**Kick-off: table tennis ball launcher for school halls**

The city sports department is tendering for table tennis ball launchers, so that pupils can practise strokes without a partner. We expect to supply 200 a year. Award is on price: the machine must cost no more than €380 to make, with tooling written off over the first year.

**Play**
- Holds 100 balls of 40.0 to 40.6 mm and throws 30 to 80 a minute.
- Ball speed adjustable from 5 to 12 m/s, with topspin, backspin or sidespin.
- Elevation adjustable by hand from 15° down to 25° up. The aim must withstand 0.5 N m in elevation and 0.3 N m about the line of throw.
- Spreads its throws by itself over at least 1.2 m of width at the far end line.
- The player starts, stops and adjusts it from the far end of the table.

**Place**
- Tables are 2,740 by 1,525 mm and 760 mm high. The launcher must work standing on the table, and also on the floor behind it, where the ball must leave above table height.
- On the floor its stance must fit a 700 mm circle, because the rows of tables are close together.
- It should not tip on a 10° slope, whichever way it is aimed.
- Halls are dry and heated.

**Carrying and storage**
- No more than 2 kg empty. A teacher carries several in one trip.
- Packs into a cupboard space of 400 by 400 mm, 750 mm high.

**Supply and upkeep**
- The department already holds 12 V, 36 W mains adapters with a 5.5 by 2.1 mm plug. The launcher must run from one of these.
- School caretakers clear jams. The department's workshop changes motors with hand tools and a soldering iron.

Processes and suppliers are open. Please come back with a layout, the sizes that settle it, and a frank list of what falls short.

The designer's answer:

## What the brief fixes

- **Power.** 36 W at 12 V is 3 A for everything that moves.
- **Ball.** It weighs 2.7 g. At 12 m/s it carries ½ × 0.0027 × 12² = 0.19 J, so the shot needs grip more than power.
- **Weight.** I aim for 1.6 kg empty. With 0.35 kg of balls, an ample 130, that is 19 N on the legs.
- **Worst leg load.** All 19 N stands on one drawn-out leg.
- **Tooling.** Twenty-two plastic shapes at about €3,000 a mould would add 22 × 3,000 / 200 = €330 to each machine. Most plastic pieces must therefore need no mould.

## Layout: one wheel, one bucket, one swing

| Choice | Taken | Alternative and why it loses |
|---|---|---|
| Throwing | One wheel against a fixed pad; the barrel rolls to choose the spin | Two wheels: a second 2 A motor brings the total to 4.75 A |
| Spreading | Bucket and head swing together | Head alone: the ball path needs a second moving joint |
| Swing drive | Crank and link | Reversing drive: needs position sensing or limit switches |
| Feed motor | Flat worm unit, 25 mm high | Upright gear motor, say 60 mm: lifts the bucket 35 mm and tips sooner |
| Stand | Folding tripod with telescopic legs | Fixed base: cannot serve both table and floor |

The bucket is 265 mm across the rim and 259 mm high. Above the feed disc it holds about 7.1 litres. At 55% packing and 33.5 cm³ a ball, that is about 115 balls, or 111 of the largest at 40.6 mm.

## Getting one ball at a time

A disc with three notches turns at up to 30 rpm, giving 90 balls a minute if every notch fills. Each ball rolls on a false floor until a fixed deflector peels it into the outlet. The deflector is 21 mm high, just above the ball's middle, so the ball is pushed sideways and not lifted. The disc's top is a cone that sheds balls to the notches, and a smooth hump on it breaks arches.

If the whole load dragged at the disc's rim with friction 0.5, it would take 3.5 × 0.5 × 0.075 = 0.13 N m. The motor is rated 0.5 N m.

The outlet pipe has a 44 mm bore. A leaf spring in the barrel holds each ball until the next one pushes it.

## Throwing it

A ball rolling between a moving tyre and a still pad travels at half the rim speed. I allow 9% for the wheel slowing in the shot. For 12 m/s the rim needs 2 × 12 / 0.91 = 26 m/s, which a 45 mm wheel reaches at 11,200 rpm. A 30 mm wheel would need 16,800 rpm, beyond the 14,000 rpm motor.

Tyre and pad stand 38.5 mm apart. Foam under the pad keeps the nip to an estimated 15 N. The wheel overhangs the motor's bush by 16.5 mm, so the 2.3 mm shaft sees 15 × 16.5 / 1.19 = 208 MPa at each shot. With the tyre's 9 N push it carries √(15² + 9²) = 17.5 N, or 243 MPa. The motor's maker must state the shaft's fatigue strength; bush life must be tested.

The ball is pinched over about 22 mm of travel. Reaching 12 m/s takes 0.19 / 0.022 = 9 N on average, which is close to what the tyre can push. Slots in the motor holder let the gap close by 1 mm, which loads the shaft more.

## Aiming and holding the aim

- **Elevation.** A hood pivots on a hollow ball, from 20° down to 30° up. A lever on an M6 bolt clamps it. 10 N at 58 mm gives about 580 / (0.2 × 6) = 480 N of clamp. The ball's side face, at about 6 mm mean radius and friction 0.2, then holds roughly 0.58 N m by itself. The weight of barrel, wheel and motor, an estimated 0.16 kg at 57 mm, takes 0.09 N m of that. This leaves 0.49 N m, just short of 0.5 N m: the face must grow unless a test proves it.
- **Spin.** The barrel rolls through 345° in a slit collar with a thumb screw. A screw in a groove stops it before the motor's lead winds up.
- **Sweep.** A 10 mm crank and a 40 mm rocker give ±14.5°. If all 1.95 kg sat 150 mm from the pivot, reversing it at 30 cycles a minute would take less than 30 mN m at the crank. The motor is rated 60 mN m.
- **Sweep pivot.** It stands 31 mm off the bucket's centre, beside the feed motor. Two 8 mm bore bearings, 17 mm between centres, carry it.

## Legs for table and floor

Three legs of 14, 11 and 8 mm tube draw out by 202 and 224 mm. At 22° of spread this lifts the machine by 426 × cos 22° = 395 mm. With one leg carrying everything, the 8 mm tube bends at the lock's mouth: 19 × sin 22° × 237 / 34 = 50 MPa, well within the 170 MPa yield of 6063-T6. Flip locks clamp the tubes; their grip under 19 N is to be tested, also once the TPU shoes have crept. A ring on the column folds all three legs together.

With one spread for both leg lengths, the brief's 10° slope and 700 mm circle conflict. I estimate the centre of mass at 360 mm up and 37 mm off the column. A wider spread also lowers the machine by about 30 mm, so for 10° the feet need a radius of 2 × (330 × tan 10° + 37) = 190 mm. That is 34° of spread, and the drawn-out stance grows past 850 mm. As drawn, the legs keep the circle and miss the slope. They need two spreads: 34° with the legs in, and about 25.5° drawn out on legs 10 mm longer, where the centre of mass is 750 mm up, the feet's radius of 2 × (750 × tan 10° + 37) = 338 mm still fits the circle and the ball leaves at 784 mm, its underside just above the table. Both pass by only about 1% on an estimated centre of mass, so a tilt test at the worst pan must confirm them.

## Materials and processes at 200 a year

| Pieces | Material | Process | What it asks of the shape |
|---|---|---|---|
| Bucket | PP | Rotomoulded, trimmed, drilled | 11° taper, soft steps; track and deflector keep clear of its inside |
| Pipes, hood, barrel, locks, boxes, feed disc | PA12 | Powder printed | Clearances of 0.2 to 0.5 mm on a diameter |
| Leg tubes, column | 6063-T6 | Sawn, anodised; upper tube also notched | Constant section |
| Platform, braces, link | 5052-H32 | Laser cut; platform also tapped and countersunk | Flat |
| Pan block | 6061-T6 | Milled | Both bearings seated from one side |
| Crank, tilt lock hub | 6061-T6 | Turned, drilled | Round |
| Pan post, spindle | 11SMnPb30 | Turned | Round, flats only where keyed; blackened, enough for dry halls |
| Feed hub, wheel adapter, pivot bushes | Brass C360 | Turned | Set screws hold hub and adapter on the motor shafts |
| Ball track | ABS | Routed, drilled | Flat; holes give access to screws below |
| Wheel | ABS | Turned, milled | Round, with one slot for the drive |
| Feet, lock shoes | NR, TPU | Moulded | No undercuts; the small moulds serve 600 and 1,200 pieces |
| Ball spring | 301 stainless | Laser cut, bent | One strip |

Bought: three motors, bearings, screws, rivets, switch, jack, connectors, aerial and a 433 MHz handset.

## Wires across moving joints

One board limits feed to 0.6 A, sweep to 0.15 A and wheel to 2 A: 2.75 A, or 33 W. Three two-core leads leave the control box. The wheel's is coiled to follow roll and tilt. The sweep motor's crosses the pivot in the gap under the bucket. Ties keep the pull off the motor tags.

## Building and mending it

1. Nest the legs. Glue hub and pan post to the column, with the ring on it, then rivet on legs and braces.
2. Press bearings and spindle into the pan block, then add the drive box with its motor and crank.
3. Screw the feed motor to the platform, and the platform to the spindle.
4. Fit bucket, track, nut strip, outlet and control box, then the feed disc.
5. Build the head, set the gap, and slide it into the hood.

With the main switch off, one M4 screw frees the feed disc for clearing a jam. For one in the pipe, undo roll stop and roll lock and draw out the barrel. With the disc off, holes in the track reach the screws of the sweep pivot and the feed motor. Once the link is unscrewed too, the feed motor's cable tie cut and the leads of feed and sweep motor unplugged, the bucket lifts off its pivot and the feed motor comes out downward with its hub.

## Check against the brief

| Target | Verdict |
|---|---|
| 100 balls | Met by calculation, 111 of the largest |
| 30 to 80 a minute | Top not shown: 90 only with every notch filled, so throws must be counted; low end set by motor control, to be tested |
| 5 to 12 m/s | To be tested; grip is the doubt at the top |
| All spins | Met, 345° of roll |
| 15° down to 25° up | Met, 20° down to 30° up |
| 0.5 and 0.3 N m holding | Not shown: elevation calculated at about 0.49 N m, before PA12 creep; both to be tested |
| 1.2 m spread | Met, 1.4 m from the end line, 1.3 m standing on the table |
| Control from the far end | Radio handset for start, stop and motor speeds; range to be tested. The buyer must say whether spin is to be set from there too |
| Ball leaves above 760 mm | Met, ball centre at 793 mm when aimed 15° down |
| 700 mm circle | Met, 605 mm |
| 10° slope | **Missed:** about 5° at the worst pan with legs in, 8° drawn out |
| 2 kg | Met by estimate, 1.6 kg; carrying several at once must be tried, and may need a handle |
| 400 × 400 × 750 mm | Met, about 331 × 281 × 653 mm folded |
| 12 V, 36 W | Met, 33 W for the motors, through a 5.5 × 2.1 mm jack |
| Upkeep | Met with hand tools and soldering iron; glued and riveted legs are replaced whole |
| €380 | Not costed: pieces, moulds and assembly must be priced before we bid; printing, sawn tube, laser-cut plate and the single wheel serve it |

Other weak spots:
- The feeder needs clean, dry balls, because sticky ones can jam it. The controller backs off and retries.
- The wheel runs on the motor's own bushes. If they wear out too soon, it needs its own bearing.
- The sweep's width is fixed.
- Users must ease the pan lock to aim, not force the bucket round against the crank. A slipping crank or a warning label must still be added.

Open points, not yet in the model that follows:
- The two leg spreads and the longer legs, with braces and fold to suit, and their tilt test. They hold up its release, because a launcher that tips can fall off the table onto a pupil.

design.py (build123d, millimetres) builds the pieces and their assembly, and ends with product, the parts list, where each made piece names the folder of its shop programs. Its other words: bodies: what moves as one, the first standing still; joins: how the copies of a body hold; joints: a tree, each at 0 in the pose drawn; lifted: off the floor for this move; stops: copies that meet at the end of a range; loops: pins that close a linkage; cables: drawn only; order: each copy with the way it comes from, and how far; show: about six seconds of the product at work; set: formed after fitting; carries: the load of its use; yearly: how many are made in a year; spec: the ratings, loads, sizes and flows of such a product; drives: what moves each axis; tools: tool points with their payload. Part 1 of 3:

FILE: design.py
"""Table tennis ball launcher: a bucket with a feed disc and a one-wheel head, swung by a crank, on a braced tripod."""

from functools import cache
from math import acos, atan2, cos, degrees, dist, pi, radians, sin, sqrt, tan

from build123d import *


# ---- Tripod. Places on a leg are measured down from its hinge.
LEG_AZIMUTHS = (98, 218, 338)
HINGE_R = 21
SPREAD, FOLDED = 22, 3  # a leg's angle from upright
LEG_L = 306  # hinge to the centre of the foot's ball
FOOT_R, FOOT_NECK, FOOT_GRIP, FOOT_BORE = 7.5, 12, 14, 7.4
TUBE_DS, TUBE_WALLS = (14, 11, 8), (0.9, 0.9, 1)
KEY_W, KEY_L, KEY_AT = 3, 3.5, 90  # the notches that clock cap and lock on the upper tube
GLUE, PLAY, WIDE_PLAY = 0.2, 0.3, 0.5  # room on a diameter: glued seat, running fit in a print, and the same on large or loose faces
HUB_D, HUB_H, SLEEVE_D, SLEEVE_H = 32, 18, 19, 24
LUG_W, LUG_R = 8, 7
CAP_D, CAP_L, CAP_SEAT, CAP_HEEL = 18, 38, 13, 8.7
HINGE_RIVET, BRACE_RIVET, LEVER_RIVET, RIVET_PLAY = 4, 2.5, 2, 0.1  # shanks, and the end play that they are set with
LOCK_SEATS, LOCK_SOCKETS, LOCK_CLAMP, LOCK_TOP = (256, 279), (23, 9), 14, 9
LOCK_WALL, LOCK_RIB, LOCK_W, LOCK_PIN = 3.5, 5, 14, 7.5
LEVER_L, LEVER_W, LEVER_BACK, LEVER_EYE, CAM_REACH = 16, 7, 4, 3.3, 4.5
CAM_FLAT = (-2, 1)  # it reaches further below the pin than above, so that the shoe presses the lever shut
SHOE_W, SHOE_L, SHOE_T, SHOE_SQUEEZE = 7, 8, 3, 0.9  # the play of tube and rivet takes up a third of the squeeze
GUIDE_DS, GUIDE_WALL, GUIDE_L, GUIDE_TOPS = (12, 9), 0.45, 40, (14, 15)  # so much of each tube stays in the next when drawn out
BRACE_L, BRACE_W, PLATE_T = 87, 8, 3
BRACE_AT, BRACE_OFF, BRACE_IN, FORK_W = 240, 13.5, 12, 9
COLUMN_D, COLUMN_WALL, COLUMN_L = 12, 1, 232
CORD_D, CORD_AT_HUB, CORD_AT_LOCK = 3.5, 14, 11.7  # channels in hub and upper lock, which lead the adapter's cord down the rear leg
RING_D, RING_H, RING_PIN, WING_SPAN, WING_W = 17, 17, 5, 50, 10
KNOB_D, KNOB_DROP, KNOB_FLANGE = 10, 11, 15
POST_COLLAR_D, POST_COLLAR_H = 18, 12
POST_D, POST_GROOVE_D, POST_GROOVE_W, PLUG_L = 12, 10, 4.4, 14  # the pan pivot, and the plugs in the column

# ---- Pan block and sweep drive. Heights are measured from the block's underside.
BLOCK_T, BLOCK_H, BOSS_W, BOSS_R = 12, 26, 22, 5
BLOCK_LEFT, BLOCK_FRONT, BLOCK_BACK, BLOCK_CHEEK = -22, -48, 10, 24
SWEEP_AT = (29, -25)
PAN_LOCK_SINK = 7  # the plain part of the pan lock's hole
BEARING_BORE, BEARING_D, BEARING_W, BEARING_LAND, BEARING_GAP = 8, 16, 5, 10.6, 12  # 688 bearings
BEARING_SEAT, SPACER_D, SPACER_BORE = BEARING_D - 0.01, 15.8, 14  # the seat is M7
INNER_SPACER_D, INNER_SPACER_BORE, INNER_SPACER_NECK, INNER_SPACER_LEAD = 13.5, 8.1, 1, 0.3  # between the inner rings
SPINDLE_D, SPINDLE_H, SPINDLE_FLOAT = 15, 27, 0.1
SPINDLE_TAPS = ((5, 16), (4, 12))  # thread and drilled depth, top and bottom
PILOT_D, PILOT_FLATS, PILOT_H = 11, 9, 3.5  # the spindle's end locates the platform, is keyed to it and takes a spanner
BOX_X, BOX_Y, BOX_H, BOX_WALL = (-45, 9), (-80, -36), 26, 2
BOX_FRONT_SCREWS, BOX_REAR_SCREWS = [(-40, -75), (4, -75)], [(-16, -41), (4, -41)]
CRANK_AT, CRANK_R = (-20, -64), 10
ROCKER_R, LINK_L = 40, 48  # under the bucket
CRANK_D, CRANK_T, CRANK_HUB_D, CRANK_HUB_H, CRANK_LIFT = 31, 3.5, 16, 5.5, 0.5
LINK_T, LINK_W, LINK_EYE = 2, 4, 10
PIVOT_D, PIVOT_L, PIVOT_BORE, PIVOT_FLANGE_D, PIVOT_FLANGE_T = 5, 4.5, 3.1, 9, 1.5
N20_W, N20_H, N20_GEARS, N20_CAN, N20_SHAFT, N20_FLAT, N20_OUT, N20_SCREWS = 12, 10, 9, 15, 3, 2.5, 10, 9
N20_SEAT, LEAD_NOTCH_X, LEAD_Z = 3, -6, 5  # thickness of the box's top at the motor's face; where its lead comes in

# ---- Bucket and feeder. Places are measured from the middle of the floor's underside.
BUCKET_X = 11
BUCKET_H, RIM_D, FLOOR_D, TAPER, WALL = 259, 265, 148, 11, 2
STEP_PITCH, STEP_COUNT, STEP_OUT = 51, 4, 0.8
STEP_RISE, STEP_FILLET = 2, 5
FLOOR_FILLET, LIP_R, LIP_DROP = 5, 3, 4
PLATFORM_R, PLATFORM_T, PLATFORM_HOLE, ARM_R, FLOOR_SCREW_R, FLOOR_SCREW_TURN = 48, 4, 16, 9, 40, 60
WORM_L, WORM_W, WORM_H, WORM_END, WORM_CAN_D, WORM_CAN_L = 46, 32, 25, 14.5, 24.4, 31
WORM_SHAFT, WORM_FLAT, WORM_FLAT_L, WORM_OUT, WORM_BUSH, WORM_TIE_AT = 6, 5.5, 11, 14, 10, 55
WORM_HOLES, WORM_SINK = [(x, y) for x in (-9, 9) for y in (-8, 25)], 6.8
TRACK_D, TRACK_TOP, TRACK_SINK, TRACK_SPACER_D = 143, 8, 9, 12
DEFLECTOR_ROOM = 1.5  # like the track, it keeps off the bucket's inside, which no mould forms
DEFLECTOR_FROM, DEFLECTOR_H, DEFLECTOR_T, DEFLECTOR_FOOT, DEFLECTOR_OFF = 13, 21, 6, 12, 20.6  # it reaches past the ball's middle
DISC_D, DISC_GAP, DISC_RIM, DISC_TOP, DISC_CORNER, DISC_BOSS = 150, 2, 7, 52, 8, 17
NOTCHES, NOTCH_D, NOTCH_R, NOTCH_RAKE = 3, 43, 54, 20
HUMP_AT, HUMP_R, HUMP_TOP = 28, 16, 54  # a smooth hump between two notches breaks any arch that the balls form
FEED_HUB_D, FEED_HUB_Z, FEED_HUB_H, SPIGOT_D, SPIGOT_H, SPIGOT_FLAT = 15, 1, 14, 10, 12, 4
FEED_HUB_SCREW = 5  # height of the set screw
STRIP_Z, STRIP_ARC, STRIP_BOSS = (78, 100), 126, 9  # the nut strip, above the balls that the disc drags round
STRIP_SCREW, SADDLE_SCREWS = (-47, 95), [(-39, 84), (65, 84)]  # azimuth and height on the wall
SADDLE_FROM, SADDLE_T, SADDLE_BOSSES, SADDLE_EAR, EAR_ANGLES = -34, 2, (7, 4), 22, (-55, -100)
SADDLE_ARC, SADDLE_Z, SADDLE_WINDOW_AT, SADDLE_WINDOW_D = 102, (4, 71), (-9, 36), 50

# ---- Outlet pipe, from the knuckle back to the bucket
KNUCKLE = (70, -107, 47)
PIPE_D, PIPE_BORE, PIPE_RISE = 48, 44, 7
NECK_L, NECK_BEND, NECK_TURN, RUN_L, ELBOW_BEND = 13, 26, 45, 38, 55  # behind the head
OUTLET_HEADING, OUTLET_FROM = -4, 20  # the pipe leaves the bucket level and nearly along the balls' circle
PIPE_FEET = [(70, -84), (85, -66)]
WALL_CLIP_AT, PIPE_CLIP_AT, CLIP_H, CLIP_PITCH = (30, 63), (116, -37, 56), 10, 4.5  # clips for the motors' leads
BELL_D, BELL_L = 52, 13  # the socket that joins elbow and neck
LOCK_STOP_AT, LOCK_STOP_ANGLE, LOCK_STOP_R = 10, -53, 28.8  # a stud under it, which stops the tilt lock's handle
KEEL_HEADING, KEEL_FROM, KEEL_FLAT, KEEL_L, KEEL_RISE, KEEL_T = 30, 7, 18, 51, 15, 3
KNUCKLE_R, KNUCKLE_LEFT, KNUCKLE_RIGHT, KNUCKLE_BOSS = 26.5, 26, 29, 18  # inside the hood
BOLT_D, BOLT_L, BOLT_FLATS, BOLT_HEAD, BOLT_SEAT = 6, 16, 10, 4, 26.3  # the tilt lock's captive bolt
FLARE_FROM = 5  # where the knuckle's mouth begins, behind its centre
KNUCKLE_LIP = 0.9  # the least wall at the rim of that mouth
TONGUE_FROM, TONGUE_W, TONGUE_T = 5.8, 32, 1.2  # the hood's two tongues bridge that mouth
TILT_RANGE, TILT = (-20, 30), -11  # the barrel's elevation: its range, and as set

# ---- Head. Places are measured from the knuckle's centre; the barrel points along -y.
HOOD_GAP, HOOD_WALL, CHEEK_D, CHEEK_T, COLLAR_D, COLLAR_END = 0.4, 2.4, 24, 4, 55, 35.5
BARREL_D, BARREL_BORE, BARREL_FROM, BARREL_TO = 48, 42, 17, 83
GROOVE_AT, GROOVE_W, GROOVE_DEPTH, ROLL_RANGE = 26, 3.4, 1.5, (-165, 180)
ROLL_STOP_ANGLE, ROLL_STOP_SEAT = -110, 6.8  # the screw that runs in the groove, and its boss
CLAMP_ANGLE, CLAMP_AT, CLAMP_R, CLAMP_W, CLAMP_EARS = -20, 26.5, 32.5, 9, (-7, 8)  # the collar's clamp
SLIT_W, RELIEF_AT, RELIEF_W, RELIEF_ARC = 2, 20, 1.5, 140
WHEEL_AT, WHEEL_UP, WHEEL_D, WHEEL_W, TYRE_T = 59, 40.5, 45, 14, 2.5
WEB_FROM, WEB_TO, WHEEL_RECESS = -2, 3, 32
ADAPTER_D, ADAPTER_L, ADAPTER_PILOT, ADAPTER_PILOT_L, ADAPTER_SCREW = 9, 14, 5, 3, 10  # its inner end lies inside the wheel
ADAPTER_TAP, DOG_W, DOG_H, DOG_SLOT_L = 9.5, 7, 1.5, 13  # drilled depth of the M3 thread; the slot that the adapter's flats drive
GUARD_D, GUARD_W, GUARD_WALL, GUARD_TAB_T, GUARD_SCREW_X, GUARD_SCREW_GAP = 52, 21, 1.8, 3, -16, 14
BALL_GAP, PAD_W, PAD_L, PAD_T, PAD_AT = 38.5, 10, 28, 1.5, 64
CUSHION_T, BLISTER_WALL = 3, 1.4  # the foam under the pad
HOLDER_X, HOLDER_T, HOLDER_W, SEAT_X, LEG_T, HOLDER_SCREW_Z, HOLDER_SCREW_GAP = 15.5, 3, 24, 26.5, 5.5, 6, 14  # under the motor
CAN_D, CAN_L, CAN_SHAFT, CAN_OUT, CAN_BOSS, CAN_SCREWS = 27.7, 37.8, 2.3, 12, 10, 16  # size 385 motor
HOLDER_D, CUP_L = 30, 5  # inside the cover; the leg cradles the motor this far
COVER_D, COVER_L, COVER_EDGE, COVER_SCREW_AT, COVER_SCREW_ANGLE = 33, 49, 1.5, 29, 51
COVER_BORE, COVER_END, COVER_LEAD_AT, VENTS, VENT_D, VENT_R = 30.3, 1.5, 43.2, 6, 4, 11
RIB_W, RIB_Z = 3, (10, 35)  # three ribs hold the cover off the can, so that air passes
ROLL_PIN_D, ROLL_PIN_L, ROLL_PIN_AT, ROLL_PIN_ANGLE = 4, 20, 76, -41
ROLL_PIN_SEAT, ROLL_PIN_BOSS = 22, 6  # the floor of its hole from the barrel's axis; the boss round it
LEAF_W, LEAF_T, LEAF_BEND_R, LEAF_ANGLE, LEAF_LEGS = 6, 0.2, 1.5, 45, (26, 14.5, 8)
LEAF_FROM, LEAF_HOLE, LEAF_SEAT, LEAF_AROUND, LEAF_REST, LEAF_PRELOAD = 79, 4, 26, 225, 21, 0.25
LOCK_HUB_L, LOCK_FLANGE_D, LOCK_SHANK_D, LOCK_HEAD_D, LOCK_SHANK_L, LOCK_TIP_L = 45, 14, 10, 16, 22, 11
LOCK_HUB_TAP, LOCK_OPEN = 15, 49  # drilled depth of the M6 thread; the handle's swing until it meets its stop
HANDLE_D, HANDLE_L, HANDLE_LEAN, HANDLE_SOCKET, GRIP_D = 5, 57, 25, 10, 8

# ---- Control box, on the bucket's wall
CONTROL_AZIMUTH, CONTROL_Y, CONTROL_Z, CONTROL_WALL = 8, (-34, 44), (73, 117), 2
SEAM_X, CONTROL_X, LID_T, LID_PAD = 105, 114, 3, 2.5  # where box and lid meet; the lid's inside, its thickness and its raised pads
CONTROL_SCREWS = [(-10, 90), (6, 90)]  # azimuth from the box's middle and height
LID_SCREWS, SWITCH_AT, JACK_AT = [(-29, 78), (-29, 112), (39, 95)], (31, 82), (31, 106)  # the lid's face
BOARD_L, BOARD_W, BOARD_T, BOARD_R, BOARD_Z, BOARD_OFF = 50, 36, 1.6, 2, 96, 6.5  # it leans with the wall
BOARD_HOLES, BOARD_HOLE_D, BOARD_REST = [(-22, -2), (22, -2)], 2.7, (0, -16)
SOCKETS = [(x, -13.5) for x in (-17.2, 5.5, 15.5, -6)]  # supply, feed, sweep, wheel
SOCKET_KINDS = [("XH", 3), ("PH", 2), ("PH", 2), ("XH", 2)]  # series and poles: only sockets with the same pin-out are alike
SOCKET_PITCH, SOCKET_H, PLUG_TOP = {"XH": 2.5, "PH": 2}, {"XH": 7, "PH": 6}, {"XH": 9.8, "PH": 8}  # JST XH and PH
SOCKET_Y, SOCKET_END, SOCKET_WALL = {"XH": (-3.4, 2.35), "PH": (-2.8, 1.7)}, {"XH": 2.45, "PH": 1.95}, {"XH": 0.85, "PH": 0.55}  # from the poles
LEAD_EXIT = 112.4  # where the motors' leads leave the box's underside
AERIAL_AT, AERIAL_D, AERIAL_L = (4, 14.5), 5.5, 23
REMOTE, POCKET_AT, POCKET_H, POCKET_WALL = (30, 58, 12), (38, 77), 32, 1.6  # the handset, and its pocket behind the box
VENT_SLOT_AT, VENT_HOLE_AT = (99, 87), (101.5, 102)  # on the box's front
LAMP_AT, LAMP_WINDOW = (-23, 8.9), 4  # on the board, under a hole in the lid
LEAD_D, WIRE_D = 2.5, 1.2  # two-core leads and single wires
TIE_W, TIE_T, TIE_HEAD = 2.5, 1, (5, 3.6, 4.7)  # cable ties

# ---- Holes for standard screws
CLEAR = {1.6: 1.8, 2.2: 2.5, 2.5: 2.8, 2.9: 3.3, 3: 3.4, 4: 4.5, 5: 5.5}
PILOT = {2.2: 1.75, 2.9: 2.3}
INSERT_D, INSERT_L = 4, 4  # M3 heat-set insert
SMALL_INSERT_D, SMALL_INSERT_L = 3.5, 2.5  # M2.5 heat-set insert

# ---- Sizes that follow
HINGE_Z = FOOT_R + LEG_L * cos(radians(SPREAD))
BLOCK_Z = HINGE_Z + SLEEVE_H / 2 + POST_COLLAR_H
FLOOR_Z = BLOCK_Z + BLOCK_H + SPINDLE_H + PLATFORM_T
FOOT_TOP = LOCK_SEATS[1] + LOCK_CLAMP
TUBE_TOPS = (CAP_SEAT, *GUIDE_TOPS)
TUBE_LS = tuple(end - top for top, end in zip(TUBE_TOPS, (*LOCK_SEATS, FOOT_TOP + FOOT_GRIP)))
LEVER_OFF = SHOE_T - SHOE_SQUEEZE + CAM_REACH  # a lever's pin from the tube that it locks
SPINDLE_AT = (SWEEP_AT[0] - BUCKET_X, SWEEP_AT[1])
JOURNAL_L = 2 * BEARING_W + BEARING_GAP + SPINDLE_FLOAT
MOTOR_X = HOLDER_X + HOLDER_T
FLATS_W, FLATS_H = DOG_W - 0.1, DOG_H + 0.3
HOOD_R = KNUCKLE_R + HOOD_GAP
KNUCKLE_FRONT = sqrt(KNUCKLE_R**2 - (PIPE_BORE / 2 + TONGUE_T + HOOD_GAP + KNUCKLE_LIP) ** 2)  # the rim, along the barrel at each end of the tilt
TILT_HALF = (TILT_RANGE[1] - TILT_RANGE[0]) / 2
HOOD_BACK = (HOOD_R * cos(radians(TILT_HALF)) - PIPE_D / 2) / sin(radians(TILT_HALF))  # this edge stops the tilt on the pipe
LOCK_CONE_L = (LOCK_HEAD_D - LOCK_SHANK_D) / 2 / tan(radians(HANDLE_LEAN))
OUTLET_D = PIPE_BORE + 1
TRACK_SPACER_T = TRACK_TOP - PLATE_T
DISC_BOTTOM = TRACK_TOP + DEFLECTOR_H + DISC_GAP
FEED_HUB_BORE = WORM_OUT - PLATFORM_T - FEED_HUB_Z  # the hub stands on the shaft's end

UP = (Align.CENTER, Align.CENTER, Align.MIN)
DOWN = (Align.CENTER, Align.CENTER, Align.MAX)
X, Y, Z = Vector(1, 0, 0), Vector(0, 1, 0), Vector(0, 0, 1)


def polar(radius, angle, about=(0, 0)):
    return about[0] + radius * cos(radians(angle)), about[1] + radius * sin(radians(angle))


def bearing_of(a, b):
    return degrees(atan2(b[1] - a[1], b[0] - a[0]))


def corner_angle(a, b, opposite):
    return degrees(acos((a * a + b * b - opposite * opposite) / (2 * a * b)))


def brace_ends(spread):
    """Radius and height of a brace's pin on the leg, and the height of its pin on the ring."""
    a = radians(spread)
    r, z = HINGE_R + BRACE_AT * sin(a) - BRACE_OFF * cos(a), HINGE_Z - BRACE_AT * cos(a) - BRACE_OFF * sin(a)
    return r, z, z + sqrt(BRACE_L**2 - (r - BRACE_IN) ** 2)


BRACE_R, BRACE_Z, RING_PIN_Z = brace_ends(SPREAD)
RING_Z = RING_PIN_Z - RING_PIN
COLUMN_TOP = RING_Z + COLUMN_L
COLUMN_BORE = COLUMN_D - 2 * COLUMN_WALL

# The crank and rocker, at mid-swing
ROCKER_ENDS = [corner_angle(dist(SWEEP_AT, CRANK_AT), ROCKER_R, LINK_L + side * CRANK_R) for side in (-1, 1)]
SWEEP_HALF = (ROCKER_ENDS[1] - ROCKER_ENDS[0]) / 2
ROCKER_PIN = polar(ROCKER_R, bearing_of(SWEEP_AT, CRANK_AT) + sum(ROCKER_ENDS) / 2, SWEEP_AT)
CRANK_ANGLE = bearing_of(CRANK_AT, ROCKER_PIN) - corner_angle(dist(CRANK_AT, ROCKER_PIN), CRANK_R, LINK_L)
CRANK_PIN = polar(CRANK_R, CRANK_ANGLE, CRANK_AT)
ROCKER_HOLE = (ROCKER_PIN[0] - BUCKET_X, ROCKER_PIN[1])
FLOOR_SCREWS, BUCKET_SCREWS = ([polar(FLOOR_SCREW_R, FLOOR_SCREW_TURN - turn + 90 * k) for k in range(4)] for turn in (0, 45))

# The outlet: the neck ends at the joint, and the elbow turns from there into the level mouth
PIPE_PLACE, MOUTH = Pos(*KNUCKLE) * Rot(-PIPE_RISE, 0, 0), Rot(0, 0, OUTLET_HEADING)
JOINT_AT = (PIPE_PLACE * Pos(*polar(RUN_L, 90 - NECK_TURN, polar(NECK_BEND, 180 - NECK_TURN, (NECK_BEND, NECK_L))))).position
RUN_WAY, MOUTH_WAY = (Rot(-PIPE_RISE, 0, 0) * Pos(*polar(1, 90 - NECK_TURN))).position, Vector(polar(1, OUTLET_HEADING))
ELBOW_TURN = RUN_WAY.get_angle(-MOUTH_WAY)
ELBOW_END = JOINT_AT + (RUN_WAY - MOUTH_WAY) * ELBOW_BEND * tan(radians(ELBOW_TURN / 2))
OUTLET_X, OUTLET_Y, OUTLET_Z = (MOUTH.inverse() * Pos(ELBOW_END)).position
DEFLECTOR_FACE = OUTLET_Y - DEFLECTOR_OFF
DEFLECTOR_SCREWS = [(DEFLECTOR_FROM + along, DEFLECTOR_FACE - 5) for along in (10, 45)]


def facing(at, way):
    """The place at a point with its z along a direction."""
    return Plane(at, z_dir=way).location


def peg(at, way, d, length, mode=Mode.ADD):
    """A round boss on the piece that is being built."""
    with Locations(facing(at, way)):
        Cylinder(d / 2, length, align=UP, mode=mode)


def bore(at, way, d, depth):
    peg(at, way, d, depth, Mode.SUBTRACT)


def drilled(at, way, d, depth):
    """A blind hole that ends in the drill's point."""
    bore(at, way, d, depth)
    with Locations(facing(Vector(at) + Vector(way) * depth, way)):
        Cone(d / 2, 0, d / 2 / tan(radians(59)), align=UP, mode=Mode.SUBTRACT)


def lead_in(at, way, d, size=0.4):
    """A chamfer at the mouth of a bore that runs from at along way."""
    with Locations(facing(at, way)):
        Cone(d / 2 + size, d / 2 - size, 2 * size, align=UP, mode=Mode.SUBTRACT)


def rivet_hole(middle, way, d, width):
    """A pivot's hole through a lug or fork of this width, with a lead-in at each end."""
    ends = [(Vector(middle) - Vector(way) * side * width / 2, Vector(way) * side) for side in (-1, 1)]
    bore(*ends[0], d + 0.2, width)
    for end in ends:
        lead_in(*end, d + 0.2, 0.3)


def slab(x, y, z, mode=Mode.ADD):
    """A block between two values on each axis."""
    with Locations((min(x), min(y), min(z))):
        Box(*(abs(b - a) for a, b in (x, y, z)), align=Align.MIN, mode=mode)


def outline(points, plane=Plane.XZ):
    with BuildSketch(plane) as sketch:
        with BuildLine():
            Polyline(*points, close=True)
        make_face()
    return sketch.sketch


def turned(points, mode=Mode.ADD):
    """A body of revolution about z from (radius, height) corners."""
    revolve(outline(points), Axis.Z, mode=mode)


def round_barrel(angle, radius, ahead):
    """The place on the barrel at an angle from +x toward +z, with its z pointing outward."""
    out = Vector(cos(radians(angle)), 0, sin(radians(angle)))
    return Plane(out * radius - Y * ahead, x_dir=Y, z_dir=out)


def round_groove(radii, ahead, width, start, arc):
    """Cuts between two radii, round the barrel's axis from an angle on."""
    (inner, outer), forward = radii, Axis((0, 0, 0), -Y)
    section = outline([(inner, -ahead - width / 2), (outer, -ahead - width / 2), (outer, width / 2 - ahead), (inner, width / 2 - ahead)], Plane.XY)
    revolve(section.rotate(forward, start), forward, arc, mode=Mode.SUBTRACT)


def wall_r(z):
    return FLOOR_D / 2 + z * tan(radians(TAPER)) + STEP_OUT * min(max(z, 0) // STEP_PITCH, STEP_COUNT)


def on_wall(azimuth, z, out=0):
    """The place on the bucket's wall, with its z pointing outward."""
    normal = Vector(*polar(cos(radians(TAPER)), azimuth), -sin(radians(TAPER)))
    return Plane(Vector(*polar(wall_r(z), azimuth), z) + normal * out, x_dir=polar(1, azimuth + 90), z_dir=normal)


def wall_line(out, bottom, top):
    """The stepped wall between two heights as (radius, height) corners, moved outward by out."""
    shift = out / cos(radians(TAPER))
    points = [(wall_r(bottom), bottom)]
    for k in range(1, STEP_COUNT + 1):
        if bottom < (z := k * STEP_PITCH) < top:
            points += [(wall_r(z - STEP_RISE), z - STEP_RISE), (wall_r(z), z)]
    return [(r + shift, z) for r, z in [*points, (wall_r(top), top)]]


@cache
def bucket_body(out, bottom=0, top=130, relief=0):
    """All that lies inside the wall, to trim what fits against it; relief: room over each step."""
    with BuildPart() as body:
        turned([(0, bottom), *wall_line(out, bottom, top), (0, top)])
        for z in range(STEP_PITCH, top, STEP_PITCH) if relief else ():
            turned([(0, z - 5), (wall_r(z - 5) - 1, z - 5), (wall_r(z - 4) + 2 * relief, z - 4), (wall_r(z + 3) + relief, z + 3), (wall_r(z + 4) - 1, z + 4), (0, z + 4)])
    return body.part.rotate(Axis.Z, 180)


# ======== Tripod ========


def make_tube(d, wall, length):
    with BuildPart() as tube:
        with BuildSketch():
            Circle(d / 2)
            Circle(d / 2 - wall, mode=Mode.SUBTRACT)
        extrude(amount=-length)
    return tube.part


def tube_key(z, gap=0, mode=Mode.ADD):
    """The notch in the upper tube's end at this height; less a gap, the key that fills it."""
    with BuildSketch(Plane((*polar(TUBE_DS[0] / 2 - TUBE_WALLS[0], KEY_AT), z), x_dir=Z, z_dir=polar(1, KEY_AT))) as key:
        SlotOverall(2 * KEY_L - 2 * gap, KEY_W - gap)
    extrude(key.sketch, 2 * TUBE_WALLS[0], both=not gap, mode=mode)


def make_upper_tube():
    with BuildPart() as tube:
        add(make_tube(TUBE_DS[0], TUBE_WALLS[0], TUBE_LS[0]))
        for z in (0, -TUBE_LS[0]):
            tube_key(z, mode=Mode.SUBTRACT)
    return tube.part


def make_middle_tube():
    return make_tube(TUBE_DS[1], TUBE_WALLS[1], TUBE_LS[1])


def make_lower_tube():
    return make_tube(TUBE_DS[2], TUBE_WALLS[2], TUBE_LS[2])


def make_column():
    return make_tube(COLUMN_D, COLUMN_WALL, COLUMN_L)


def cord_channel(radius, azimuth):
    """An upright channel, into which the supply cord is pushed past a narrower mouth."""
    with BuildSketch(Plane.XY.rotated((0, 0, azimuth))) as channel, Locations((radius, 0)):
        Circle(CORD_D / 2)
        Rectangle(CORD_D, 0.8 * CORD_D, align=(Align.MIN, Align.CENTER))
    extrude(channel.sketch, LOCK_CLAMP + LOCK_TOP, both=True, mode=Mode.SUBTRACT)


def make_tripod_hub():
    with BuildPart() as hub:
        Cylinder(HUB_D / 2, HUB_H)
        fillet(hub.edges().group_by(Axis.Z)[-1], 3)
        with PolarLocations(HINGE_R, 3), Locations((0, LUG_W / 2 + 2.7), (0, -LUG_W / 2 - 2.7)):
            Box(CAP_D + 1, 5.4, HUB_H, mode=Mode.SUBTRACT)  # room for the caps' forks
        Cylinder(SLEEVE_D / 2, SLEEVE_H)
        with PolarLocations(HINGE_R, 3):
            Box(LUG_R, LUG_W, 2 * LUG_R, align=(Align.MAX, Align.CENTER, Align.CENTER))
            Cylinder(LUG_R, LUG_W, rotation=(90, 0, 0))
        for azimuth in range(0, 360, 120):
            rivet_hole(polar(HINGE_R, azimuth), polar(1, azimuth + 90), HINGE_RIVET, LUG_W)
        Hole((COLUMN_BORE + WIDE_PLAY) / 2)
        bore((0, 0, COLUMN_TOP - HINGE_Z), -Z, COLUMN_D + GLUE, SLEEVE_H)  # the column stops on this shoulder
        lead_in((0, 0, -SLEEVE_H / 2), Z, COLUMN_D + GLUE, 0.5)
        cord_channel(CORD_AT_HUB, -60)
    return hub.part


def make_leg_cap():
    with BuildPart() as cap:
        with BuildSketch(Plane.XZ):
            Circle(CAP_D / 2)
            Rectangle(CAP_D, CAP_L, align=(Align.CENTER, Align.MAX))
        extrude(amount=CAP_D / 2, both=True)
        fillet([e for e in cap.faces().filter_by(Axis.Y).edges() if e.center().Z > 1 - CAP_L], 4.5)
        slab((-CAP_D, CAP_D), (-LUG_W / 2 - 0.2, LUG_W / 2 + 0.2), (-CAP_HEEL, CAP_D), Mode.SUBTRACT)  # its floor stops the fold on the hub
        mouth = [(-LUG_W / 2, CAP_D / 2 - 1), (LUG_W / 2, CAP_D / 2 - 1), (LUG_W / 2 + 0.7, CAP_D / 2 + 0.1), (-LUG_W / 2 - 0.7, CAP_D / 2 + 0.1)]
        extrude(outline(mouth, Plane.YZ), CAP_D / 2, both=True, mode=Mode.SUBTRACT)  # a lead-in for the lug
        rivet_hole((0, 0, 0), Y, HINGE_RIVET, CAP_D)
        bore((0, 0, -CAP_SEAT), -Z, TUBE_DS[0] + GLUE, CAP_L)
        lead_in((0, 0, -CAP_L), Z, TUBE_DS[0] + GLUE)
        tube_key(-CAP_SEAT, GLUE)
    return cap.part


def make_lock(level):
    """A flip lock's body: glued on one tube from z = 0 up, it guides the next; the lever lies on its -y side."""
    held, r, top = TUBE_DS[level], TUBE_DS[level + 1] / 2, LOCK_SOCKETS[level]
    half, pin = r + LOCK_WALL, r + LEVER_OFF
    with BuildPart() as lock:
        with BuildSketch(Plane.XY.offset(-LOCK_CLAMP)):
            RectangleRounded(2 * half, 2 * half, half - 3.5)
            with Locations((LOCK_RIB, 0)):
                RectangleRounded(2 * half, 8, 3)
        extrude(amount=LOCK_CLAMP + LOCK_TOP)
        chamfer(lock.faces().sort_by(Axis.Z)[-1].edges(), 0.6)
        if level == 0:
            peg((0, 0, 0), Z, held + 3.4, top)
        cheek = [(0, -LOCK_CLAMP), (-pin - 1, -LOCK_CLAMP), (-pin - 4, -LOCK_PIN - 4), (-pin - 4, -LOCK_PIN + 4), (-half + 2, LOCK_TOP - 2), (0, LOCK_TOP - 2)]
        extrude(outline(cheek, Plane.YZ), LOCK_W / 2, both=True)
        slot, low = (-LEVER_W / 2 - 0.2, LEVER_W / 2 + 0.2), -LOCK_PIN - SHOE_L / 2
        slab(slot, (-half, -2 * half), (low, top), Mode.SUBTRACT)  # its floor stops the open lever
        slab(slot, (0.8 - half, -2 * half), (low, -LOCK_PIN + 5), Mode.SUBTRACT)
        slab(slot, (CAM_REACH + 0.8 - pin, -2 * half), (low, low + SHOE_L), Mode.SUBTRACT)
        slab((0.2 - SHOE_W / 2, SHOE_W / 2 - 0.2), (0, -half), (low, low + SHOE_L), Mode.SUBTRACT)  # this window pinches the shoe, and backs its whole depth
        rivet_hole((0, -pin, -LOCK_PIN), X, LEVER_RIVET, LOCK_W)
        if level == 0:  # the fork for the brace
            eye = LOCK_SEATS[0] - BRACE_AT
            slab((-BRACE_OFF, 0), (-FORK_W / 2, FORK_W / 2), (eye - 4.5, eye + 4.5))
            peg((-BRACE_OFF, -FORK_W / 2, eye), Y, 9, FORK_W)
            slab((-2 * BRACE_OFF, -BRACE_OFF + BRACE_W / 2 + 0.6), (-PLATE_T / 2 - 0.2, PLATE_T / 2 + 0.2), (eye - 6, top), Mode.SUBTRACT)
            rivet_hole((-BRACE_OFF, 0, eye), Y, BRACE_RIVET, FORK_W)
        bore((0, 0, 0), Z, held + GLUE, top)
        bore((0, 0, 0), -Z, 2 * r + PLAY, LOCK_CLAMP)
        lead_in((0, 0, top), -Z, held + GLUE, 0.3)
        lead_in((0, 0, -LOCK_CLAMP), Z, 2 * r + PLAY)
        if level == 0:
            tube_key(0, GLUE)
            cord_channel(CORD_AT_LOCK, 0)
    return lock.part


def make_upper_lock():
    return make_lock(0)


def make_lower_lock():
    return make_lock(1)


def make_lock_lever():
    """The cam's flat presses the shoe; its corner makes the lever snap shut."""
    rest = LEVER_OFF - LOCK_WALL
    with BuildPart() as lever:
        with BuildSketch(Plane.YZ):
            Circle(LEVER_EYE)
            Polygon((1, -3), *((CAM_REACH, z) for z in CAM_FLAT), (rest, 3.2), (rest, LEVER_L - 6), (-1.5, LEVER_L), (-LEVER_BACK, LEVER_L), (-LEVER_BACK, 0), align=None)
        extrude(amount=LEVER_W / 2, both=True)
        fillet(lever.edges().filter_by(Axis.X).group_by(Axis.Z)[-1], 0.8)
        rivet_hole((0, 0, 0), X, LEVER_RIVET, LEVER_W)
    return lever.part


def make_rubber_strip(width, length, thickness):
    with BuildPart() as strip:
        with BuildSketch():
            RectangleRounded(width, length, 1)
        extrude(amount=thickness)
    return strip.part


def make_lock_shoe():
    """A saddle that lies round the tube; the cam presses its flat back."""
    with BuildPart() as shoe:
        with BuildSketch(Plane.XY.offset(SHOE_T)):
            RectangleRounded(SHOE_W, SHOE_L, 0.5)
        extrude(amount=-SHOE_T - 0.8)
        with Locations((0, 0, -TUBE_DS[1] / 2)):
            Cylinder(TUBE_DS[1] / 2, SHOE_L, rotation=(90, 0, 0), mode=Mode.SUBTRACT)
    return shoe.part


def make_guide(level):
    """A sleeve over an inner tube's top: it runs in the tube outside it and stops on the lock."""
    return make_tube(GUIDE_DS[level], GUIDE_WALL, GUIDE_L)


def make_middle_guide():
    return make_guide(0)


def make_lower_guide():
    return make_guide(1)


def make_foot():
    top = LEG_L - FOOT_TOP
    with BuildPart() as foot:
        Sphere(FOOT_R)
        Cone(FOOT_R - 0.8, FOOT_NECK / 2, top, align=UP)
        bore((0, 0, top), -Z, FOOT_BORE, FOOT_GRIP)  # stretched over the tube
        chamfer(foot.edges().group_by(Axis.Z)[-1], 0.5)
    return foot.part


def make_brace():
    with BuildPart() as brace:
        with BuildSketch():
            with Locations((BRACE_L / 2, 0)):
                SlotCenterToCenter(BRACE_L, BRACE_W)
            with Locations((0, 0), (BRACE_L, 0)):
                Circle((BRACE_RIVET + 0.2) / 2, mode=Mode.SUBTRACT)
        extrude(amount=PLATE_T)
    return brace.part


def make_brace_ring():
    """Slides on the column; two finger wings pull it up to fold the legs."""
    tip = WING_SPAN / 2
    with BuildPart() as ring:
        Cylinder(RING_D / 2, RING_H, align=UP)
        with BuildSketch(Plane.YZ):
            with BuildLine():
                Polyline((0, 11.5), (tip - 7, 11.5), (tip, 9), (tip - 1, 6.5), (tip - 7, 8.5), (0, 8.5), close=True)
            make_face()
            mirror(about=Plane.YZ)
        extrude(amount=WING_W / 2, both=True)
        with Locations((0, 0, RING_PIN)), PolarLocations(BRACE_IN, 3):
            Box(BRACE_IN / 2, FORK_W, 9, align=(Align.MAX, Align.CENTER, Align.CENTER))
            Cylinder(4.5, FORK_W, rotation=(90, 0, 0))
            with Locations((0.6, 0, -0.5)):
                Box(BRACE_W + 2, PLATE_T + 0.4, 2 * RING_PIN + 4, mode=Mode.SUBTRACT)
        for azimuth in range(0, 360, 120):
            rivet_hole((*polar(BRACE_IN, azimuth), RING_PIN), polar(1, azimuth + 90), BRACE_RIVET, FORK_W)
        Hole((COLUMN_D + PLAY) / 2)
        chamfer(ring.edges().group_by(Axis.Z)[-1], 0.5)
    return ring.part


def make_column_end():
    """Its flange stops the brace ring when the legs are open."""
    stem = (COLUMN_BORE - GLUE) / 2
    with BuildPart() as end:
        turned([(0, -KNOB_DROP), (3, -KNOB_DROP), (3, -6), (KNOB_FLANGE / 2, -2), (KNOB_FLANGE / 2, 0), (stem, 0), (stem, PLUG_L - 0.5), (stem - 0.5, PLUG_L), (0, PLUG_L)])
        with Locations((0, 0, -KNOB_DROP)):
            Sphere(KNOB_D / 2)
    return end.part


def post_profile():
    stem, r, collar = (COLUMN_BORE - GLUE) / 2, POST_D / 2 - 0.025, POST_COLLAR_D / 2
    low, high, top = (BLOCK_T - POST_GROOVE_W) / 2, (BLOCK_T + POST_GROOVE_W) / 2, BLOCK_T - 0.5
    end = -POST_COLLAR_H - 2 * PLUG_L
    return [(0, end), (stem - 0.5, end), (stem, end + 0.5), (stem, -POST_COLLAR_H), (collar - 0.5, -POST_COLLAR_H), (collar, 0.5 - POST_COLLAR_H), (collar, 0), (r, 0),
            (r, low), (POST_GROOVE_D / 2, low), (POST_GROOVE_D / 2, high), (r, high), (r, top - 0.5), (r - 0.5, top), (0, top)]


def make_pan_post():
    with BuildPart() as post:
        turned(post_profile())
    return post.part


# ======== Pan block and sweep drive ========


def block_outline():
    right, front, back = SWEEP_AT[0] + BOSS_W / 2, SWEEP_AT[1] - BOSS_W / 2, SWEEP_AT[1] + BOSS_W / 2
    corners = [(BLOCK_LEFT, BLOCK_FRONT), (BOX_X[1], BLOCK_FRONT), (BOX_X[1] + front - BLOCK_FRONT, front), (right, front), (right, back), (BLOCK_CHEEK, back),
               (BLOCK_CHEEK, BLOCK_BACK), (-BLOCK_BACK, BLOCK_BACK), (-BLOCK_BACK, back), (BLOCK_LEFT, BOX_Y[1])]
    with BuildSketch() as sketch:
        Polygon(*corners, align=None)
        fillet(sketch.vertices(), BOSS_R)
    return sketch.sketch


def boss_outline():
    with BuildSketch() as sketch:
        with Locations(SWEEP_AT):
            RectangleRounded(BOSS_W, BOSS_W, BOSS_R)
    return sketch.sketch


def make_pan_block():
    with BuildPart() as block:
        extrude(block_outline(), BLOCK_T)
        extrude(boss_outline(), BLOCK_H)
        bore((*SWEEP_AT, BLOCK_H), -Z, BEARING_SEAT, 2 * BEARING_W + BEARING_GAP)
        bore((*SWEEP_AT, 0), Z, BEARING_D - 2, BLOCK_H)
        bore((0, 0, 0), Z, POST_D, BLOCK_T)
        lead_in((*SWEEP_AT, BLOCK_H), -Z, BEARING_SEAT)
        lead_in((0, 0, 0), Z, POST_D)
        for at in BOX_REAR_SCREWS:
            bore((*at, 0), Z, CLEAR[2.9], BLOCK_T)
        bore((BLOCK_CHEEK, 0, BLOCK_T / 2), -X, 4, BLOCK_CHEEK)  # M4, for the pan lock
        drilled((BLOCK_CHEEK, 0, BLOCK_T / 2), -X, CLEAR[4], PAN_LOCK_SINK)
    return block.part


def make_bearing_spacer():
    with BuildPart() as spacer:
        Cylinder(SPACER_D / 2, BEARING_GAP, align=DOWN)
        Hole(SPACER_BORE / 2)
    return spacer.part


def inner_spacer_profile():
    land, body, neck = BEARING_LAND / 2 - 0.1, INNER_SPACER_D / 2, INNER_SPACER_NECK
    return [(0, 0), (land, 0), (land, -neck), (body - 0.5, -neck), (body, -neck - 0.5),
            (body, neck + 0.5 - BEARING_GAP), (body - 0.5, neck - BEARING_GAP), (land, neck - BEARING_GAP), (land, -BEARING_GAP), (0, -BEARING_GAP)]


def make_inner_spacer():
    """Backs the upper inner ring while the spindle is pressed in, on an anvil under the lower one; the outer spacer centres it."""
    with BuildPart() as spacer:
        turned(inner_spacer_profile())
        Hole(INNER_SPACER_BORE / 2)
        for z, inward in ((0, -Z), (-BEARING_GAP, Z)):
            lead_in((0, 0, z), inward, INNER_SPACER_BORE, INNER_SPACER_LEAD)
    return spacer.part


def spindle_profile():
    r, head, pilot, top = BEARING_BORE / 2, SPINDLE_D / 2, PILOT_D / 2, SPINDLE_H + PILOT_H
    return [(0, -JOURNAL_L), (r - 0.4, -JOURNAL_L), (r, 0.4 - JOURNAL_L), (r, 0), (BEARING_LAND / 2 - 0.1, 0), (BEARING_LAND / 2 - 0.1, 0.6), (head - 0.5, 0.6), (head, 1.1), (head, SPINDLE_H),
            (pilot, SPINDLE_H), (pilot, top - 0.4), (pilot - 0.4, top), (0, top)]


def make_spindle():
    with BuildPart() as spindle:
        turned(spindle_profile())
        for side in (-1, 1):
            slab((side * PILOT_FLATS / 2, side * SPINDLE_D), (-SPINDLE_D, SPINDLE_D), (SPINDLE_H, SPINDLE_H + PILOT_H), Mode.SUBTRACT)
        drilled((0, 0, SPINDLE_H + PILOT_H), -Z, *SPINDLE_TAPS[0])
        drilled((0, 0, -JOURNAL_L), Z, *SPINDLE_TAPS[1])
    return spindle.part


def box_outline(inset, z):
    with BuildSketch(Plane.XY.offset(z)) as sketch:
        with Locations((sum(BOX_X) / 2, sum(BOX_Y) / 2)):
            RectangleRounded(BOX_X[1] - BOX_X[0] - 2 * inset, BOX_Y[1] - BOX_Y[0] - 2 * inset, 1)
    return sketch.sketch


def make_drive_box():
    with BuildPart() as box:
        extrude(box_outline(0, BOX_WALL), BOX_H - BOX_WALL)
        chamfer(box.faces().sort_by(Axis.Z)[-1].edges(), 0.5)
        extrude(box_outline(BOX_WALL, 0), BOX_H - BOX_WALL, mode=Mode.SUBTRACT)
        peg((*CRANK_AT, BOX_H), -Z, 20, N20_SEAT)
        with Locations((*CRANK_AT, BOX_H - N20_SEAT)):  # a cradle round the gearbox takes the link's side load off its screws
            Box(N20_W + 2 * BOX_WALL, N20_H + 2 * BOX_WALL, N20_GEARS + 2, align=DOWN)
            Box(N20_W + GLUE, N20_H + GLUE, N20_GEARS + 2, align=DOWN, mode=Mode.SUBTRACT)
        chamfer(box.faces().filter_by(Axis.Z).sort_by_distance((*CRANK_AT, BOX_H - N20_SEAT - N20_GEARS - 4))[0].inner_wires()[0].edges(), 0.5)
        bore((*CRANK_AT, BOX_H), -Z, 4.2, N20_SEAT)
        for side in (-1, 1):
            at = (CRANK_AT[0] + side * N20_SCREWS / 2, CRANK_AT[1], BOX_H)
            bore(at, -Z, CLEAR[1.6], N20_SEAT)
            bore(at, -Z, 3.5, N20_SEAT / 2)
        for at in BOX_FRONT_SCREWS + BOX_REAR_SCREWS:
            peg((*at, BOX_WALL), Z, 7.5, BOX_H - BOX_WALL - 1)
            bore((*at, BOX_WALL), Z, PILOT[2.9], 10)
        slab((LEAD_NOTCH_X - 1.8, LEAD_NOTCH_X + 1.8), (BOX_Y[1] - BOX_WALL, BOX_Y[1]), (0, LEAD_Z + 2), Mode.SUBTRACT)  # for the motor's lead
    return box.part


def make_box_floor():
    with BuildPart() as floor:
        extrude(box_outline(0, 0), BOX_WALL)
        with BuildSketch(Plane((CRANK_AT[0], CRANK_AT[1] + 3, BOX_WALL))) as well:  # for the motor's tags and wires
            SlotCenterToCenter(6, 18, rotation=90)
        extrude(amount=-BOX_WALL - 6)
        chamfer(floor.edges().group_by(Axis.Z)[0], 1)
        extrude(offset(well.sketch, -1.5, mode=Mode.PRIVATE), -BOX_WALL - 4.6, mode=Mode.SUBTRACT)
        for at in BOX_FRONT_SCREWS + BOX_REAR_SCREWS:
            bore((*at, 0), Z, CLEAR[2.9], BOX_WALL)
    return floor.part


def crank_profile():
    hub, rim, top = CRANK_HUB_D / 2, CRANK_D / 2, CRANK_HUB_H + CRANK_T
    return [(0, 0), (hub - 0.5, 0), (hub, 0.5), (hub, CRANK_HUB_H), (rim - 0.4, CRANK_HUB_H), (rim, CRANK_HUB_H + 0.4), (rim, top - 0.4), (rim - 0.4, top), (0, top)]


def make_crank():
    with BuildPart() as crank:
        turned(crank_profile())
        Hole(N20_SHAFT / 2)
        bore((CRANK_R, 0, CRANK_HUB_H), Z, 3, CRANK_T)  # M3, for the pivot screw
        bore((0, 0, CRANK_HUB_H / 2), Y, 3, CRANK_HUB_D)  # M3, for the set screw on the shaft's flat
    return crank.part


def make_link():
    with BuildPart() as link:
        with BuildSketch() as sketch:
            Rectangle(LINK_L, LINK_W, align=(Align.MIN, Align.CENTER))
            with Locations((0, 0), (LINK_L, 0)):
                Circle(LINK_EYE / 2)
            fillet([v for v in sketch.vertices() if abs(abs(v.Y) - LINK_W / 2) < 0.01], 3)
            with Locations((0, 0), (LINK_L, 0)):
                Circle((PIVOT_D + 0.2) / 2, mode=Mode.SUBTRACT)
        extrude(amount=LINK_T)
    return link.part


def pivot_profile():
    r, flange = PIVOT_D / 2, PIVOT_FLANGE_D / 2
    return [(0, 0), (flange, 0), (flange, PIVOT_FLANGE_T), (r, PIVOT_FLANGE_T), (r, PIVOT_L - 0.2), (r - 0.2, PIVOT_L), (0, PIVOT_L)]


def make_pivot_bush():
    """Screwed down on its flange, it is the crank pin, the rocker pin and the hood's left pivot."""
    with BuildPart() as bush:
        turned(pivot_profile())
        Hole(PIVOT_BORE / 2)
    return bush.part


# ======== Bucket and feeder ========


def bucket_section():
    """Half a section: floor, stepped wall and rolled lip."""
    crown = BUCKET_H - WALL
    outer = [(0, 0), *wall_line(0, 0, crown), (RIM_D / 2 - WALL, crown), (RIM_D / 2 - WALL, BUCKET_H - LIP_DROP)]
    inner = [(0, WALL), *wall_line(-WALL, WALL, BUCKET_H), (RIM_D / 2, BUCKET_H), (RIM_D / 2, BUCKET_H - LIP_DROP)]
    with BuildSketch() as section:
        with BuildLine():
            Polyline(*outer, *reversed(inner), close=True)
        make_face()
        for line, floor, lip in ((outer, FLOOR_FILLET, LIP_R - WALL), (inner, FLOOR_FILLET - WALL, LIP_R)):
            for corner, radius in zip(line[1:], [floor, *[STEP_FILLET] * 2 * STEP_COUNT, lip, lip]):
                fillet(section.vertices().sort_by_distance(corner)[0], radius)
    return Plane.XZ * section.sketch


def wall_holes():
    """Azimuth and height of each screw that passes the wall."""
    return [STRIP_SCREW, *SADDLE_SCREWS, *((CONTROL_AZIMUTH + a, z) for a, z in CONTROL_SCREWS)]


ACCESS_HOLES = [((0, 0), 32), (SPINDLE_AT, 17), *((at, 7.5) for at in WORM_HOLES if at[1] > 0)]  # over the screws of feed motor and spindle
TRACK_HOLES = [*ACCESS_HOLES, *((at, 9) for at in BUCKET_SCREWS), *((tuple((MOUTH * Pos(*at)).position)[:2], CLEAR[2.9]) for at in DEFLECTOR_SCREWS)]
FLOOR_HOLES = [*ACCESS_HOLES, *((at, CLEAR[4]) for at in BUCKET_SCREWS), *((at, TRACK_SPACER_D + WIDE_PLAY) for at in FLOOR_SCREWS)]


def make_bucket():
    with BuildPart() as bucket:
        add(revolve(bucket_section(), Axis.Z, mode=Mode.PRIVATE).rotate(Axis.Z, 180))
        bore(ELBOW_END + MOUTH_WAY * (OUTLET_FROM - OUTLET_X), MOUTH_WAY, OUTLET_D, RIM_D)
        for at, d in FLOOR_HOLES:
            bore((*at, 0), Z, d, WALL)
        for place in (on_wall(*hole, 1) for hole in wall_holes()):
            bore(place.origin, -place.z_dir, CLEAR[2.9], WALL + 2)
    return bucket.part


def pilot_hole():
    with BuildSketch() as hole, Locations(SPINDLE_AT):
        Circle((PILOT_D + GLUE) / 2)
        Rectangle(PILOT_FLATS + GLUE, 2 * PILOT_D, mode=Mode.INTERSECT)
    return hole.sketch


def make_platform():
    """The feed motor comes out downward, its hub through the middle hole."""
    with BuildPart() as platform:
        with BuildSketch() as sketch:
            Circle(PLATFORM_R)
            arm = Polygon((12, 12 - PLATFORM_R), (ROCKER_HOLE[0] + 2, ROCKER_HOLE[1] + 2), *PIPE_FEET, (PLATFORM_R - 12, -10), align=None, mode=Mode.PRIVATE)
            offset(arm, ARM_R, mode=Mode.ADD)  # reaches the rocker pin and the outlet's feet
            fillet([v for v in sketch.vertices() if abs(Vector(v).length - PLATFORM_R) < 0.01 and abs(v.Y) > 0.1], 6)
            add(pilot_hole(), mode=Mode.SUBTRACT)
        extrude(amount=-PLATFORM_T)
        with Locations(*WORM_HOLES):
            CounterSinkHole(CLEAR[3] / 2, WORM_SINK / 2, counter_sink_angle=90)
        for at, d in [((0, 0), PLATFORM_HOLE), (ROCKER_HOLE, 3), *((at, 4) for at in FLOOR_SCREWS + BUCKET_SCREWS), *((at, CLEAR[2.9]) for at in PIPE_FEET)]:
            bore((*at, 0), -Z, d, PLATFORM_T)
    return platform.part

def make_ball_track():
    """A false floor, level with the outlet, on which the balls roll."""
    with BuildPart() as track:
        Cylinder(TRACK_D / 2, PLATE_T, align=DOWN)
        with Locations(*FLOOR_SCREWS):
            CounterSinkHole(CLEAR[4] / 2, TRACK_SINK / 2, counter_sink_angle=90)
        for at, d in TRACK_HOLES:
            bore((*at, 0), -Z, d, PLATE_T)
    return track.part


def make_track_spacer():
    """Stands on the platform through the bucket's floor, whose thickness so sets no height."""
    with BuildPart() as spacer:
        Cylinder(TRACK_SPACER_D / 2, TRACK_SPACER_T, align=UP)
        Hole(CLEAR[4] / 2)
    return spacer.part


def make_deflector():
    """Stands under the disc, in line with the outlet, and peels each ball off its circle."""
    face = DEFLECTOR_FACE
    with BuildPart() as deflector:
        section = [(face, 0), (face, DEFLECTOR_H), (face - DEFLECTOR_T, DEFLECTOR_H), (face - DEFLECTOR_FOOT, 2), (face - DEFLECTOR_FOOT, 0)]
        extrude(outline(section, Plane.YZ.offset(DEFLECTOR_FROM)), TRACK_D / 2, dir=X)
        chamfer(deflector.edges().filter_by(Axis.Z).group_by(Axis.X)[0].sort_by(Axis.Y)[-1], 3)
        with Locations((0, 0, -TRACK_TOP)):
            add(bucket_body(-WALL - DEFLECTOR_ROOM), mode=Mode.INTERSECT)
        for at in DEFLECTOR_SCREWS:
            bore((*at, 0), Z, PILOT[2.9], 8)
    return deflector.part


def disc_outline(inset):
    """Three ball notches; the disc turns clockwise from above, and each raked trailing edge pushes its ball along the deflector."""
    r = NOTCH_D / 2 + inset
    with BuildSketch() as notch:
        with Locations((NOTCH_R, 0)):
            Circle(r)
        heel = polar(r, 90 + NOTCH_RAKE, (NOTCH_R, 0))
        Polygon((NOTCH_R, -r), (DISC_D, -r), polar(NOTCH_R, NOTCH_RAKE, heel), heel, align=None)
    with BuildSketch(Plane.XY.offset(DISC_BOTTOM)) as sketch:
        Circle(DISC_D / 2 - inset)
        with PolarLocations(0, NOTCHES):
            add(notch.sketch, mode=Mode.SUBTRACT)
        fillet([v for v in sketch.vertices() if abs(Vector(v.X, v.Y).length - DISC_D / 2 + inset) < 0.01], DISC_CORNER - inset)
    return sketch.sketch


DISC_SLOPE = [(DISC_D / 2 + 1, DISC_BOTTOM + DISC_RIM), (FEED_HUB_D / 2, DISC_TOP)]


def disc_body(inset):
    """All that lies under the disc's skin, from that far inside it. Its top is a cone, off which the balls roll to the notches."""
    with BuildPart() as body:
        turned([(0, DISC_BOTTOM), (DISC_D / 2 + 1, DISC_BOTTOM), *((r, z - inset) for r, z in DISC_SLOPE), (0, DISC_TOP - inset)])
        with Locations((*polar(HUMP_AT, 180 / NOTCHES), HUMP_TOP - HUMP_R)):
            Sphere(HUMP_R - inset, rotation=(90, 0, 0))
        extrude(disc_outline(inset), DISC_TOP, mode=Mode.INTERSECT)
    return body.part


def make_feed_disc():
    seat = FEED_HUB_Z + FEED_HUB_H
    with BuildPart() as room:
        add(disc_body(WALL))
        with Locations((0, 0, DISC_BOTTOM)), PolarLocations(0, 2 * NOTCHES):
            Box(DISC_D, WALL, DISC_TOP, align=(Align.MIN, Align.CENTER, Align.MIN), mode=Mode.SUBTRACT)  # webs
    with BuildPart() as disc:
        add(disc_body(0))
        add(room.part, mode=Mode.SUBTRACT)
        peg((0, 0, seat), Z, DISC_BOSS, DISC_TOP - WALL - seat)
        with BuildSketch(Plane.XY.offset(seat)):
            Circle((SPIGOT_D + GLUE) / 2)
            with Locations((SPIGOT_FLAT + GLUE / 2, 0)):
                Rectangle(SPIGOT_D, SPIGOT_D, align=(Align.MIN, Align.CENTER), mode=Mode.SUBTRACT)
        extrude(amount=SPIGOT_H + 0.5, mode=Mode.SUBTRACT)
        lead_in((0, 0, seat), Z, SPIGOT_D + GLUE)
        Hole(CLEAR[4] / 2)
    return disc.part


def feed_hub_profile():
    body, spigot, top = FEED_HUB_D / 2, SPIGOT_D / 2, FEED_HUB_H + SPIGOT_H
    return [(0, 0), (body - 0.5, 0), (body, 0.5), (body, FEED_HUB_H), (spigot, FEED_HUB_H), (spigot, top - 0.6), (spigot - 0.6, top), (0, top)]


def make_feed_hub():
    with BuildPart() as hub:
        turned(feed_hub_profile())
        bore((0, 0, 0), Z, WORM_SHAFT, FEED_HUB_BORE)
        Hole(2)  # M4
        slab((SPIGOT_FLAT, FEED_HUB_D), (-FEED_HUB_D, FEED_HUB_D), (FEED_HUB_H, FEED_HUB_H + SPIGOT_H), Mode.SUBTRACT)
        bore((0, 0, FEED_HUB_SCREW), -Y, 4, FEED_HUB_D)  # M4, for the set screw on the shaft's flat
    return hub.part


def make_nut_strip():
    """Takes the screws of all that sits on the wall; the feed disc lifts out past it."""
    with BuildPart() as strip:
        band = outline([*wall_line(-2 * WALL, *STRIP_Z), *reversed(wall_line(0, *STRIP_Z))])
        revolve(band.rotate(Axis.Z, CONTROL_AZIMUTH - STRIP_ARC / 2), Axis.Z, STRIP_ARC)
        for place in (on_wall(*hole) for hole in wall_holes()):
            peg(place.origin, -place.z_dir, 7.5, WALL + STRIP_BOSS)
        add(bucket_body(-WALL), mode=Mode.INTERSECT)
        for place in (on_wall(*hole) for hole in wall_holes()):
            bore(place.origin, -place.z_dir, PILOT[2.9], WALL + STRIP_BOSS)
    return strip.part


# ======== Outlet and head ========


def pipe_way():
    """The ball's way, from the knuckle's centre back into the bucket: its neck and its elbow."""
    with BuildLine() as neck:
        start = Line((0, 0), (0, NECK_L))
        bend = JernArc(start @ 1, start % 1, NECK_BEND, -NECK_TURN)
        PolarLine(bend @ 1, RUN_L, 90 - NECK_TURN)
    with BuildLine() as elbow:
        bend = JernArc((0, 0), (1, 0), ELBOW_BEND, ELBOW_TURN)
        PolarLine(bend @ 1, OUTLET_X - OUTLET_FROM, ELBOW_TURN)
    return (neck.wire(), PIPE_PLACE), (elbow.wire(), Plane(JOINT_AT, x_dir=RUN_WAY, z_dir=MOUTH_WAY.cross(RUN_WAY)).location)


NECK, ELBOW = pipe_way()
PIPE_JOINT = Plane(JOINT_AT, x_dir=RUN_WAY.cross(Z), z_dir=-RUN_WAY)


def pipe_body(d, path, place):
    with BuildPart() as bar:
        with BuildSketch(Plane(path @ 0, x_dir=Z, z_dir=path % 0)):
            Circle(d / 2)
        sweep(path=path)
    return place * bar.part


def knuckle_body():
    with BuildPart() as ball:
        Sphere(KNUCKLE_R, rotation=(90, 0, 0))
        slab((-KNUCKLE_LEFT, -2 * KNUCKLE_R), (-KNUCKLE_R, KNUCKLE_R), (-KNUCKLE_R, KNUCKLE_R), Mode.SUBTRACT)
        peg((0, 0, 0), X, KNUCKLE_BOSS, KNUCKLE_RIGHT)
    return PIPE_PLACE * ball.part


def tongue(side, gap=0):
    """A strip of the hood's bore that reaches back into the knuckle, above (1) or below (-1); gap: room round it."""
    with BuildPart() as strip:
        peg((0, gap - TONGUE_FROM, 0), -Y, PIPE_BORE + 2 * (TONGUE_T + gap), BARREL_FROM)
        slab((-TONGUE_W / 2 - gap, TONGUE_W / 2 + gap), (0, -PIPE_D), (0, side * PIPE_D), Mode.INTERSECT)
    return strip.part
